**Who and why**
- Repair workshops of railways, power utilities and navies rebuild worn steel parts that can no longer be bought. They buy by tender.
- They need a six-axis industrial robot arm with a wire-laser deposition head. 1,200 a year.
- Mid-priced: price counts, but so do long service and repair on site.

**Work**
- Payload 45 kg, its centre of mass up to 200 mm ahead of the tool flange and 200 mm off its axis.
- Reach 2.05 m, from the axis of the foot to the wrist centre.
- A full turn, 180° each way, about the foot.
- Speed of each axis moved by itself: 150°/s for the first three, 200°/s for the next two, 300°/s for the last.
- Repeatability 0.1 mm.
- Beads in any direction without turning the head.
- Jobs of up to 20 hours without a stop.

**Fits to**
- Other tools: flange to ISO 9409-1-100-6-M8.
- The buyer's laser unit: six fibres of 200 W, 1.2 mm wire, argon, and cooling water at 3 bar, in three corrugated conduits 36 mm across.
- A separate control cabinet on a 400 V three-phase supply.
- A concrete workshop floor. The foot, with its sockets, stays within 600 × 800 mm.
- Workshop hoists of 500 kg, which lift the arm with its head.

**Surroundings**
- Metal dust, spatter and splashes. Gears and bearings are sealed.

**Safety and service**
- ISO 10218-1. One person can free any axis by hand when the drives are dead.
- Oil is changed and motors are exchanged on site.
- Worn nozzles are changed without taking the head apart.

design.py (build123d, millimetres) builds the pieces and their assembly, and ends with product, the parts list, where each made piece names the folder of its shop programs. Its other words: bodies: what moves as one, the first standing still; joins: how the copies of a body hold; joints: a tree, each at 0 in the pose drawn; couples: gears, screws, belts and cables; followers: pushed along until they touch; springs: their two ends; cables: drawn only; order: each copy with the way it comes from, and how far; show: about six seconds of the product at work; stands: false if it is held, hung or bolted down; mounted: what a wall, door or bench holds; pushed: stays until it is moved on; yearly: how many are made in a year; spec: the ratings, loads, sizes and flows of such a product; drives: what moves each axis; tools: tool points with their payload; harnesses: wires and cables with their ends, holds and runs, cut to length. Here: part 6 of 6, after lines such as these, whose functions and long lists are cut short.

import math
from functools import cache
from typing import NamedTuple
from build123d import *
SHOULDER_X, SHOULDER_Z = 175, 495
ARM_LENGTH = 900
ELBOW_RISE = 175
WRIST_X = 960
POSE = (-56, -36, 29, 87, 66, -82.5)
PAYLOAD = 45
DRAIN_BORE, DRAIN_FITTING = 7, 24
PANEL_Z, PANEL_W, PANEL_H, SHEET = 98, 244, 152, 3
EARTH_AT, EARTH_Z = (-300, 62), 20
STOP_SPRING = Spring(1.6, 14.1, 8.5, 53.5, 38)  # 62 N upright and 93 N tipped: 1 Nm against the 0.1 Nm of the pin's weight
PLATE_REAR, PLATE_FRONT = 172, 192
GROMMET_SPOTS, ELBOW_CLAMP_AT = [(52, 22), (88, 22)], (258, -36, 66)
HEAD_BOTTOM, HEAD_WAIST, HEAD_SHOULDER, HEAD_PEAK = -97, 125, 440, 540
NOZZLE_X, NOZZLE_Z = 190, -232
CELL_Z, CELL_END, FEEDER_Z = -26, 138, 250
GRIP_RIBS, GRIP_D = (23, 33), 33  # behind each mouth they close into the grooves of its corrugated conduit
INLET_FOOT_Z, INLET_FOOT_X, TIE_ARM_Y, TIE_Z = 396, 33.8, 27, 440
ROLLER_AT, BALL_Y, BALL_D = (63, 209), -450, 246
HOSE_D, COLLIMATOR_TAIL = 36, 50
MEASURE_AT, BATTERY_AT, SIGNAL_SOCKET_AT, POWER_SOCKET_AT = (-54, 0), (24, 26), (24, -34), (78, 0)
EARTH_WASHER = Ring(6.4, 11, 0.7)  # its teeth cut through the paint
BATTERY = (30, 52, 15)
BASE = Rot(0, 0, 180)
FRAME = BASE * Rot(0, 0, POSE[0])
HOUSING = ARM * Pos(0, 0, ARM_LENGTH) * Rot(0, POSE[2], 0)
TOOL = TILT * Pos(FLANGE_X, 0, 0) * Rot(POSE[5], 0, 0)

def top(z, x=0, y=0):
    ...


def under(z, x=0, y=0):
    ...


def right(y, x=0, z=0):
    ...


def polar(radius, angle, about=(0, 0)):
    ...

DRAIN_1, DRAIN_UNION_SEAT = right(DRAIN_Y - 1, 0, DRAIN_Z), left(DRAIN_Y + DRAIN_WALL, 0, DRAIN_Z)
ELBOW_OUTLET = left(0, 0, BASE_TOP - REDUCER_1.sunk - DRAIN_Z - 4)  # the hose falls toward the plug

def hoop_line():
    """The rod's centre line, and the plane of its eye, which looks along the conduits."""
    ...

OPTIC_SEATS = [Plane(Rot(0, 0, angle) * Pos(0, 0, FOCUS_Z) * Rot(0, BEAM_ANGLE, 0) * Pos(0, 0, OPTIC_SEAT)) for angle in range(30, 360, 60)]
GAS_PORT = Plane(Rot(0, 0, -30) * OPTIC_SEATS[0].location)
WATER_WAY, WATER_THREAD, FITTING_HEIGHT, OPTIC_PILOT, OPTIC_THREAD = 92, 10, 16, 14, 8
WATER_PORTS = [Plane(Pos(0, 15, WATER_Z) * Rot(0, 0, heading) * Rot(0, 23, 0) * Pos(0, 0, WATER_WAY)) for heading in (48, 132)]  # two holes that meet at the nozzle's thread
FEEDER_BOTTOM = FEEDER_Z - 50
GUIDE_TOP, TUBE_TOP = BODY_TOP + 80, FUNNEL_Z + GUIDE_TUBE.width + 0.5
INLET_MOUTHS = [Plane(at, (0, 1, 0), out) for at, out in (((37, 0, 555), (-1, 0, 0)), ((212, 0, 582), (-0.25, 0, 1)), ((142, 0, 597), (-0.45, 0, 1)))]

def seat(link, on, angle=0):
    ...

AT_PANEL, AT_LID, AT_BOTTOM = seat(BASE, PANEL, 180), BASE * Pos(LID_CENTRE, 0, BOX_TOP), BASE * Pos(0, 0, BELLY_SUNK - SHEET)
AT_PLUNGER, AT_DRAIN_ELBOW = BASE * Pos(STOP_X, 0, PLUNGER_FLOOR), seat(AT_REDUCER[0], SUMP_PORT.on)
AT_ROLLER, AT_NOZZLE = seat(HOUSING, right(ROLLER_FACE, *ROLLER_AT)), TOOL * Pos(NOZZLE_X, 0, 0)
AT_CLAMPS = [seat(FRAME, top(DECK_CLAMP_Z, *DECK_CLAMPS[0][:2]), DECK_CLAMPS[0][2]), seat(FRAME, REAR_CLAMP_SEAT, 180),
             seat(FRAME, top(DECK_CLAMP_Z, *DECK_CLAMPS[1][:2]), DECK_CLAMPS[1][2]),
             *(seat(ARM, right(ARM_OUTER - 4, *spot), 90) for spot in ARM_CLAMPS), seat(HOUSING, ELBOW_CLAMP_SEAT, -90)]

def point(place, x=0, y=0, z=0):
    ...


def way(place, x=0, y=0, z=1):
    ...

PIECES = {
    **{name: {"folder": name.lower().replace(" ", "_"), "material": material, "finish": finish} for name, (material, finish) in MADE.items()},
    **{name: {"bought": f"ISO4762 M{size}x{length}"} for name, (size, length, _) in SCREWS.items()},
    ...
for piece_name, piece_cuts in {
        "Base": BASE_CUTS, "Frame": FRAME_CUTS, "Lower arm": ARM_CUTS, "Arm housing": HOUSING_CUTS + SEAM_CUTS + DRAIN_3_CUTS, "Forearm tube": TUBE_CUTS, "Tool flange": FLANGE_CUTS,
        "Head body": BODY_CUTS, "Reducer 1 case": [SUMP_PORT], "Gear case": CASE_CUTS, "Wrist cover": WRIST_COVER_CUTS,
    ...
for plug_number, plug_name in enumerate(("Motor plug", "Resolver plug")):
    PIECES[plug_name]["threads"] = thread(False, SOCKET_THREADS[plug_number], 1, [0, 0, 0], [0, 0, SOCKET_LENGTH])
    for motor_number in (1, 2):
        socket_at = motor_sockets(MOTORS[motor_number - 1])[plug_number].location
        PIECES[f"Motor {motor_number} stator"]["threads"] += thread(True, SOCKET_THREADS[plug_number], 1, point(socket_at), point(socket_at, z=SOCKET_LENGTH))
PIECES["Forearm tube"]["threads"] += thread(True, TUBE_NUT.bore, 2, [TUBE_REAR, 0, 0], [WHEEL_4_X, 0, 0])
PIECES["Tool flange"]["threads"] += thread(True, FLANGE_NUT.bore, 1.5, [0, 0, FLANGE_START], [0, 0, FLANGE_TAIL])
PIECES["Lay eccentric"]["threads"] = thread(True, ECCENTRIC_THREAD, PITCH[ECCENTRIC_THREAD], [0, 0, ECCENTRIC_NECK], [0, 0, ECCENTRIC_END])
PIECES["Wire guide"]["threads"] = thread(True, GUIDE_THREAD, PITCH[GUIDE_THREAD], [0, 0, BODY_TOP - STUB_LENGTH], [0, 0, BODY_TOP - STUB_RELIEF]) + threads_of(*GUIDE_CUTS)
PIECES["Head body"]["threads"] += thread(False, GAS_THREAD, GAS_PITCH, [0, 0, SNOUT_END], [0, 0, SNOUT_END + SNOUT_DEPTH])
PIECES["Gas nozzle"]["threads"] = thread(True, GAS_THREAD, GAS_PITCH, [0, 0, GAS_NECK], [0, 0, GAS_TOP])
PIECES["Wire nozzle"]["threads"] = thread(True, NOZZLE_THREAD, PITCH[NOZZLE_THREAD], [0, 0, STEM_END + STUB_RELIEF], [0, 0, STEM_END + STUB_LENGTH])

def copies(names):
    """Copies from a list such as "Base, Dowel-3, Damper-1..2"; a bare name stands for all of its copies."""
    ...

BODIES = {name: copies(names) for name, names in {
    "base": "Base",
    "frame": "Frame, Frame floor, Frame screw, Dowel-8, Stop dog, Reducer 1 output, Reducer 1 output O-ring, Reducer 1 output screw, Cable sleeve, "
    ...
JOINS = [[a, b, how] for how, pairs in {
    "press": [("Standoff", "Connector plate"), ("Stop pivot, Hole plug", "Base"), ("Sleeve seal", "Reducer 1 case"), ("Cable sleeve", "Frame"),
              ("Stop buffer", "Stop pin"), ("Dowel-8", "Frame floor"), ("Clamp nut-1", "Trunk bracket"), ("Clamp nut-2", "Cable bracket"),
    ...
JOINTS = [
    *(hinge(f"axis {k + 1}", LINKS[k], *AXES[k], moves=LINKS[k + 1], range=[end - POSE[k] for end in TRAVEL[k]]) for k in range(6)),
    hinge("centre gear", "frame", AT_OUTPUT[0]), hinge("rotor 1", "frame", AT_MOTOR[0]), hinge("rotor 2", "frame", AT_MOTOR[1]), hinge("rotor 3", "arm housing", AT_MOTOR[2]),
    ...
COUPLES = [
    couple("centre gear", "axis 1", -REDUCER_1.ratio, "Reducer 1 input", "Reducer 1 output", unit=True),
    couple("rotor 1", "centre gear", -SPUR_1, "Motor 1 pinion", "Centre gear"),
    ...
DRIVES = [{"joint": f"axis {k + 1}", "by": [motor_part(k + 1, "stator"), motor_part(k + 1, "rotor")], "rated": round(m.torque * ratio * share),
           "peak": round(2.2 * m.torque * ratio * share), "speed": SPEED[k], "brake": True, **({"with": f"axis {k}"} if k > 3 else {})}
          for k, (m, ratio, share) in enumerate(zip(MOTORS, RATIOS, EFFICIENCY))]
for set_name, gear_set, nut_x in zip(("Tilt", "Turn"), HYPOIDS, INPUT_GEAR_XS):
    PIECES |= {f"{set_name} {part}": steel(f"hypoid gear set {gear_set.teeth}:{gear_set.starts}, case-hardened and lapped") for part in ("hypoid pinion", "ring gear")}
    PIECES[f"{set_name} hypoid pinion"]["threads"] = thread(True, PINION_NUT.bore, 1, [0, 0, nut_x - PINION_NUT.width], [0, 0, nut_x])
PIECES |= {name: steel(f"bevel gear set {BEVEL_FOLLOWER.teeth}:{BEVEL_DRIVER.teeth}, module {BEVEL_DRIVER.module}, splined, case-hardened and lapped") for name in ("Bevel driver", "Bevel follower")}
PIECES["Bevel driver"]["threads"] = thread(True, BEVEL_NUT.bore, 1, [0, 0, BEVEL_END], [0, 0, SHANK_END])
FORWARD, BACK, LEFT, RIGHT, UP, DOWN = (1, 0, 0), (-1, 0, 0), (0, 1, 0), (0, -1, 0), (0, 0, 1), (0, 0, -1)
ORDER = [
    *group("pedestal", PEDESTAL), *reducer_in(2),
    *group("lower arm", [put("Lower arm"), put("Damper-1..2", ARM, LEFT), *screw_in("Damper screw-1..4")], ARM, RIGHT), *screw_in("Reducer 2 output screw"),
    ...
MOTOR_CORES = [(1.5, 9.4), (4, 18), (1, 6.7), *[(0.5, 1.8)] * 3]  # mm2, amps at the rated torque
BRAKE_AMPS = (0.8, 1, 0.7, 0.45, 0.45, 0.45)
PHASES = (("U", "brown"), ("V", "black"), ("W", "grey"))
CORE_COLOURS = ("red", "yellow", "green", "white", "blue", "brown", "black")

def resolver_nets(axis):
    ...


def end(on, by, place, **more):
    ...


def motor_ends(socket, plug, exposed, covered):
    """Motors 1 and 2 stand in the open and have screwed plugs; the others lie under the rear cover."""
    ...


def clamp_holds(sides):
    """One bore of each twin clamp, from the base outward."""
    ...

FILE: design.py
def arm_runs(side, cover, lengths):
    """The way that both harnesses take side by side: up axis 1, round the frame, over shoulder and elbow, and into the arm housing."""
    y, z = GROMMET_SPOTS[side > 0]
    twist, m1, m2, deck, left_turn, right_turn, shoulder, lower, upper, elbow, inlet, m3, behind, m4, m5, m6 = lengths
    slack = [point(BASE, x, 13 * side, z) for x, z in ((-130, 40), (-50, 26), (0, 100))]
    return [{"via": ["t1", twist, *slack, point(FRAME, -12 * side, 0, 290), point(FRAME, -15 * side, 4, 390), "t2"], "cover": "grey braid"},
            {"via": ["t2", m1, point(FRAME, -75, 165 - 12 * side, 470), "m1"], "cover": "white sleeve"},
            {"via": ["t2", m2, point(FRAME, -10 * side, 220, 450), "m2"], "cover": "white sleeve"},
            {"via": ["t2", deck, point(FRAME, 15 - 12 * side, 135, 395), point(FRAME, 60, 135 - 12 * side, 325),
                     point(AT_CLAMPS[0], -45, 13 * side, 15), "c1", left_turn, point(FRAME, -204, 110 - 10 * side, 275 + 8 * side), "c2",
                     right_turn, point(FRAME, -214, -94, 275 + 10 * side), "c3"], "cover": f"white {cover}"},
            {"via": ["c3", shoulder, point(FRAME, 60, -240 + 14 * side, 290), point(FRAME, 170 - 14 * side, -290, 440), "c4", lower, "c5", upper, "c6",
                     elbow, point(HOUSING, 40, -285, 30 + 14 * side), point(HOUSING, 230 + 14 * side, -200, 55), "c7",
                     inlet, point(HOUSING, PLATE_REAR + 20, y, z), point(HOUSING, PLATE_REAR - 30, y, z), "y3"], "cover": cover},
            {"via": ["y3", behind, "y4"], "cover": "sleeve"},
            *({"via": via, "cover": "ties"} for via in (["y3", m3, "m3"], ["y4", m4, point(HOUSING, -75, 40, 215), "m4"],
                                                        ["y4", m5, point(HOUSING, -75, -15, 135), "m5"], ["y4", m6, point(HOUSING, -65, y, 130), "m6"]))]


def breakouts(side):
    y = GROMMET_SPOTS[side > 0][0]
    return {"y3": {"at": point(HOUSING, 78, y, 90), "along": way(HOUSING, -1, 0, 0.5)}, "y4": {"at": point(HOUSING, -20, y, 95), "along": way(HOUSING, *BACK)}}


POWER_HARNESS = {
    "name": "Power", "after": "Cable clamp-7",
    "ends": {"inlet": end("Connector plate-1", "heavy-duty 30", seat(AT_PANEL, under(SHEET - 18, *POWER_SOCKET_AT)), drawn="Power socket-1",
                          amps=40),  # those of motor 2; the others bear 16 A
             "earth": end("Earth screw-1", "ring M6", seat(BASE, right(EARTH_AT[1], EARTH_AT[0], EARTH_Z + EARTH_WASHER.width)), row=way(BASE)),
             "feed": {"board": "Brake board-1", "ref": "J1"}, "coils": {"board": "Brake board-1", "ref": "J2", "keyed": "red housing"},
             **motor_ends(0, "Motor plug", "M23 6", "Mini-Fit 2x3")},
    "holds": {"y0": {"at": point(BASE, -255, -15, 50), "along": way(BASE, *FORWARD)}, **clamp_holds([-1] * 9), **breakouts(-1)},
    "runs": [*({"via": via, "cover": "ties"} for via in (["inlet", 165, "y0", 40, "t1"], ["feed", 200, "y0"], ["coils", 200, "y0"], ["earth", 95, "y0"])),
             *arm_runs(-1, "conduit 10", (635, 305, 260, 305, 335, 235, 630, 270, 340, 570, 270, 115, 100, 235, 200, 150))],
    "wires": [*([net, f"inlet.{4 * axis - 4 + pin}", f"m{axis}.{pin}", f"{area} mm2 PTFE flex 600 V {colour}", amps * (pin < 4)] for axis, (area, amps) in enumerate(MOTOR_CORES, 1)
                for pin, (net, colour) in enumerate([*((f"{phase}{axis}", colour) for phase, colour in PHASES), ("PE", "green-yellow")], 1)),
              *([net, f"coils.{pin}", f"m{axis}.{to}", f"0.5 mm2 PTFE flex 600 V {colour}", amps] for axis, amps in enumerate(BRAKE_AMPS, 1)
                for net, pin, to, colour in ((f"COIL{axis}", axis, 5, "red"), (f"BRAKE{axis}", axis + 6, 6, "white"))),
              ["+24V", "inlet.25", "feed.3", "0.75 mm2 flex red", 4], ["GND", "inlet.26", "feed.1", "0.75 mm2 flex blue", 4],
              ["+24V_HAND", "inlet.29", "feed.6", "0.75 mm2 flex violet", 1], ["CHECK", "inlet.30", "feed.4", "0.25 mm2 flex white", 0.01],
              ["RELEASE", "inlet.27", "feed.2", "0.25 mm2 flex orange", 0.01], ["PE", "inlet.28", "earth.1", "4 mm2 flex green-yellow"]]}
SIGNAL_HARNESS = {
    "name": "Signal", "after": "Cable clamp-7",
    "ends": {"near": {"board": "Measurement board-1", "ref": "J3"}, "far": {"board": "Measurement board-1", "ref": "J4"}, **motor_ends(1, "Resolver plug", "M12 8", "Micro-Fit 2x4")},
    "holds": {"y0": {"at": point(BASE, -255, 15, 50), "along": way(BASE, *FORWARD)}, **clamp_holds([1] * 9), **breakouts(1)},
    "runs": [*({"via": via, "cover": "ties"} for via in (["far", 170, "y0", 40, "t1"], ["near", 160, "y0"])),
             *arm_runs(1, "sleeve", (640, 275, 295, 315, 320, 240, 635, 270, 340, 605, 315, 92, 100, 230, 220, 205))],
    "cables": [{"kind": "2x0.08 twisted screened PTFE torsion robot cable", "from": "near" if axis < 4 else "far", "to": f"m{axis}",  # one drain wire earths the three screens
                "cores": [[resolver_nets(axis)[pin - 1], str(7 * ((axis - 1) % 3) + pin), str(pin), CORE_COLOURS[pin - 1], 0.03] for pin in pins]}
               for axis in range(1, 7) for pins in ((1, 2, 7), (3, 4), (5, 6))]}
LINK_HARNESS = {
    "name": "Link", "after": "Measurement board screw-1",
    "ends": {"socket": end("Signal socket-1", "solder", seat(AT_PANEL, under(SHEET - 14, *SIGNAL_SOCKET_AT)), pitch=2.5), "board": {"board": "Measurement board-1", "ref": "J1"}},
    "runs": [{"via": ["socket", 90, "board"], "cover": "twisted"}],
    "wires": [[net, f"socket.{pin}", f"board.{pin}", f"AWG24 {colour}", 0.2] for pin, (net, colour) in enumerate(zip(("+24V", "GND", "TX_P", "TX_N", "RX_P", "RX_N"), CORE_COLOURS), 1)]}
BATTERY_HARNESS = {
    "name": "Battery lead", "after": "Measurement board screw-1",
    "ends": {"pack": end("Battery-1", "lead", seat(AT_PANEL, under(-BATTERY[2] - 3, *BATTERY_AT))), "board": {"board": "Measurement board-1", "ref": "J2"}},
    "runs": [["pack", 65, "board"]], "wires": [["+BATT", "pack.1", "board.1", "AWG24 red", 0.01], ["GND", "pack.2", "board.2", "AWG24 black", 0.01]]}
HEAD_LINES = {  # where each starts, its length and a point on its way up to the cover, what it is, and the mouth by which it leaves
    **{f"fibre{k}": (end(f"Collimator-{k}", "lead", seat(AT_NOZZLE, on.offset(COLLIMATOR_TAIL))), length, (*polar(92, 60 * k - 30), 25), {"kind": "black fibre", "d": 5}, 1)
       for k, (on, length) in enumerate(zip(OPTIC_SEATS, (270, 280, 270, 250, 240, 250)), 1)},
    **{f"water{k}": (end(f"Water fitting-{k}", "fitting", seat(AT_NOZZLE, on.offset(FITTING_HEIGHT))), 285, (46 * side, 66, 20), {"kind": "blue PU hose", "d": 6}, 2)
       for k, (on, side) in enumerate(zip(WATER_PORTS, (1, -1)), 1)},
    "gas": (end("Head body-1", "fitting", seat(AT_NOZZLE, GAS_PORT)), 300, (85, 0, 10), {"kind": "black PU hose", "d": 6}, 2)}
HEAD_HARNESS = {
    "name": "Head", "after": "Inlet foot screw-1",
    "ends": {**{name: line[0] for name, line in HEAD_LINES.items()},
             "liner": end("Wire feeder-1", "fitting", seat(AT_NOZZLE, top(FEEDER_Z + 50))), "feeder": end("Wire feeder-1", "lead", seat(TOOL, top(FEEDER_Z + 28, 110, 30))),
             "cell": end("Load cell-1", "lead", seat(TOOL, top(CELL_Z + 33, 60, -25))),
             **{f"mouth{k}": {"by": "open", "body": "tool", "at": point(seat(TOOL, on), z=12), "out": way(seat(TOOL, on), *DOWN)} for k, on in enumerate(INLET_MOUTHS)}},
    "holds": {"crown": {"at": point(AT_NOZZLE, 0, -32, 170), "along": way(TOOL)},
              "neck": {"tie": "Inlet foot plate-1", "at": point(AT_NOZZLE, 0, TIE_ARM_Y - 10.5, TIE_Z), "along": way(TOOL)}},
    "runs": [*([name, length, point(AT_NOZZLE, *spot), "crown"] for name, (_, length, spot, _, _) in HEAD_LINES.items()),
             {"via": ["crown", 290, point(AT_NOZZLE, 0, -44, FEEDER_Z), "neck"], "cover": "spiral"}, ["liner", 145, "neck"], ["feeder", 195, "neck"],
             {"via": ["cell", 490, point(TOOL, 55, -25, HEAD_WAIST), point(TOOL, 70, -30, FEEDER_Z), "neck"], "cover": "sleeve"},
             ["neck", 240, point(TOOL, 130, 0, 545), "mouth0"], ["neck", 165, "mouth1"], ["neck", 185, "mouth2"]],
    "cables": [*({**kind, "from": name, "to": f"mouth{mouth}"} for name, (_, _, _, kind, mouth) in HEAD_LINES.items()),
               {"kind": "white PTFE hose", "d": 6, "from": "liner", "to": "mouth2"},
               {"kind": "2x0.5 robot cable", "d": 5, "from": "feeder", "to": "mouth0", "cores": [["FEED+", "1", "1", "red", 2], ["FEED-", "2", "2", "blue", 2]]},
               {"kind": "4x0.14 screened robot cable", "d": 4.5, "from": "cell", "to": "mouth0",
                "cores": [[net, str(pin), str(pin + 2), colour, 0.02] for pin, (net, colour) in enumerate(zip(("BRIDGE+", "BRIDGE-", "LOAD+", "LOAD-"), CORE_COLOURS), 1)]}]}
LINER_HARNESS = {
    "name": "Wire liner", "after": "Pinch screw-1",
    "ends": {"feeder": end("Wire feeder-1", "fitting", seat(AT_NOZZLE, under(FEEDER_BOTTOM))), "guide": end("Wire guide-1", "fitting", seat(AT_NOZZLE, top(GUIDE_TOP)))},
    "runs": [["feeder", 110, "guide"]], "cables": [{"kind": "white PTFE hose", "d": 6, "from": "feeder", "to": "guide"}]}
DRAIN_HARNESS = {
    "name": "Drain hose", "after": "Hole plug-1",
    "ends": {"sump": end("Drain elbow-1", "fitting", seat(AT_DRAIN_ELBOW, ELBOW_OUTLET.offset(DRAIN_FITTING))),
             "skirt": end("Drain union-1", "fitting", seat(BASE, DRAIN_UNION_SEAT.offset(DRAIN_FITTING)))},
    "runs": [["sump", 85, "skirt"]], "cables": [{"kind": "black PA12 hose 10x8", "d": 10, "from": "sump", "to": "skirt"}]}

HARNESSES = [POWER_HARNESS, SIGNAL_HARNESS, LINK_HARNESS, BATTERY_HARNESS, HEAD_HARNESS, LINER_HARNESS, DRAIN_HARNESS]


def conduit(mouth, on_head, to_hoop, in_hoop, on_roller, on_floor):
    """A conduit of the laser unit, which is left out. The inlet grips it; it runs through the hoop, over the roller and along the floor, and ends at the wall or on the floor."""
    start, (radius, y) = INLET_MOUTHS[mouth], on_roller
    on_housing = [*to_hoop, *(hoop_line()[1].from_local_coords((*polar(21, in_hoop), z)) for z in (40, -30)),
                  *((x, y, z) for angle in (100, 140, 180) for x, z in [polar(radius, angle, ROLLER_AT)])]
    spots = [*(("tool", point(TOOL, *p)) for p in (start.offset(-GRIP_RIBS[-1] - 5).origin, start.offset(5).origin, *on_head)),
             *(("arm housing", point(HOUSING, *p)) for p in on_housing), *(("base", list(p)) for p in on_floor)]
    ways = [way(Pos(), *(Vector(b) - Vector(a))) for (_, a), (_, b) in zip(spots[:1] + spots, spots[1:] + spots[-1:])]
    return {"d": HOSE_D, "finish": "black plastic", "through": [[*spot, heading] for spot, heading in zip(spots, ways)]}


CONDUITS = [
    conduit(1, [(160, 36, 632), (-60, 30, 592)], [(810, -80, 545), (590, -190, 425)], -90, (90, -330),
            [(510, -160, 1210), (510, -190, 870), (400, -250, 540), (230, -340, 260), (165, -470, 100), (260, -700, 18), (490, -935, 18), (815, -840, 18),
             (940, -600, 18), (950, -290, 90), (930, -150, 200), (1060, -80, 250), (1330, -40, 280)]),
    conduit(2, [(76, -20, 628), (-100, -10, 578)], [(840, -110, 565), (620, -220, 455)], 30, (124, -316),
            [(520, -200, 1220), (520, -230, 880), (420, -290, 570), (270, -380, 300), (230, -510, 80), (340, -750, 18), (540, -865, 18), (800, -720, 18),
             (880, -340, 60), (880, -130, 200), (1060, -40, 270), (1340, 0, 280)]),
    conduit(0, [(-130, -50, 570)], [(900, -160, 670), (660, -250, 535)], 150, (120, -353),
            [(545, -240, 1220), (560, -290, 890), (620, -400, 510), (680, -540, 200), (750, -660, 50), (825, -520, 18), (780, -290, 18), (650, -215, 18),
             (450, -230, 18), (320, -390, 18), (310, -680, 54), (380, -900, 54), (460, -1100, 18)])]


def head_at(x, y, z):
    """Joint values that put the wrist centre at a place in the base's frame, with the head upright and facing forward."""
    heading, out, up = math.atan2(y, x), math.hypot(x, y) - SHOULDER_X, z - SHOULDER_Z
    span, forearm = math.hypot(out, up), math.hypot(WRIST_X, ELBOW_RISE)
    lean = math.atan2(out, up) - math.acos((span ** 2 + ARM_LENGTH ** 2 - forearm ** 2) / (2 * span * ARM_LENGTH))
    dip = math.atan2(ELBOW_RISE, WRIST_X) - math.atan2(up - ARM_LENGTH * math.cos(lean), out - ARM_LENGTH * math.sin(lean))
    angles = (heading, lean, dip - lean, math.atan2(-math.sin(heading), -math.cos(heading) * math.sin(dip)),
              math.acos(math.cos(heading) * math.cos(dip)), math.atan2(math.sin(heading) * math.cos(dip), -math.sin(dip)))
    return {f"axis {k + 1}": round(math.degrees(angle) - POSE[k], 1) for k, angle in enumerate(angles)}


SHOW = [{"move": head_at(1150, -420, 1250), "seconds": 1.2},
        *({"move": head_at(*polar(150, angle, (1300, -420)), 1000 + angle / 12), "seconds": 0.8 if angle == 180 else 0.4} for angle in range(180, 541, 60)),
        {"move": {"axis 1": 116, "axis 2": 30, "axis 3": -23, "axis 4": 3, "axis 5": -126, "axis 6": -7.5}, "seconds": 1.8},
        {"move": {f"axis {k}": 0 for k in range(1, 7)}, "seconds": 1.8}]

product = {
    "name": "Six-axis industrial robot, 45 kg, 2.05 m, with wire-laser deposition head",
    "yearly": 1200,
    "pieces": PIECES, "bodies": BODIES, "joins": JOINS, "joints": JOINTS, "couples": COUPLES, "drives": DRIVES,
    "followers": [{"joint": "stop pin", "between": ["Stop buffer-1", "Stop dog-1"], "pushed": True},
                  {"joint": "stop plunger", "between": ["Stop plunger-1", "Stop pin-1"], "toward": 1}],
    "springs": [{"copy": "Stop spring-1", "from": ["base", point(AT_PLUNGER)], "to": ["stop plunger", point(AT_PLUNGER, z=STOP_SPRING.fitted_length)]}],
    "tools": [{"on": "Tool flange-1", "at": point(TOOL), "payload_kg": PAYLOAD}],
    "harnesses": HARNESSES, "cables": CONDUITS, "order": ORDER, "show": SHOW,
    "stands": False, "mounted": copies("Base, Anchor stud"),  # the studs go on 125 deep into the concrete
    "spec": {"grams": 425000 + 15000, "volts": 400,
             "mates": [["Tool flange-1", "PCD 100"]],
             "flows": [{"of": "water", "bar": 3, "in": point(seat(AT_NOZZLE, WATER_PORTS[0]), z=-8), "out": point(seat(AT_NOZZLE, WATER_PORTS[1]), z=-8), "bore": 4},
                       {"of": "argon", "bar": 0, "in": point(seat(AT_NOZZLE, GAS_PORT), z=-4), "out": point(AT_NOZZLE, z=NOZZLE_Z + 2), "bore": 4}]}}
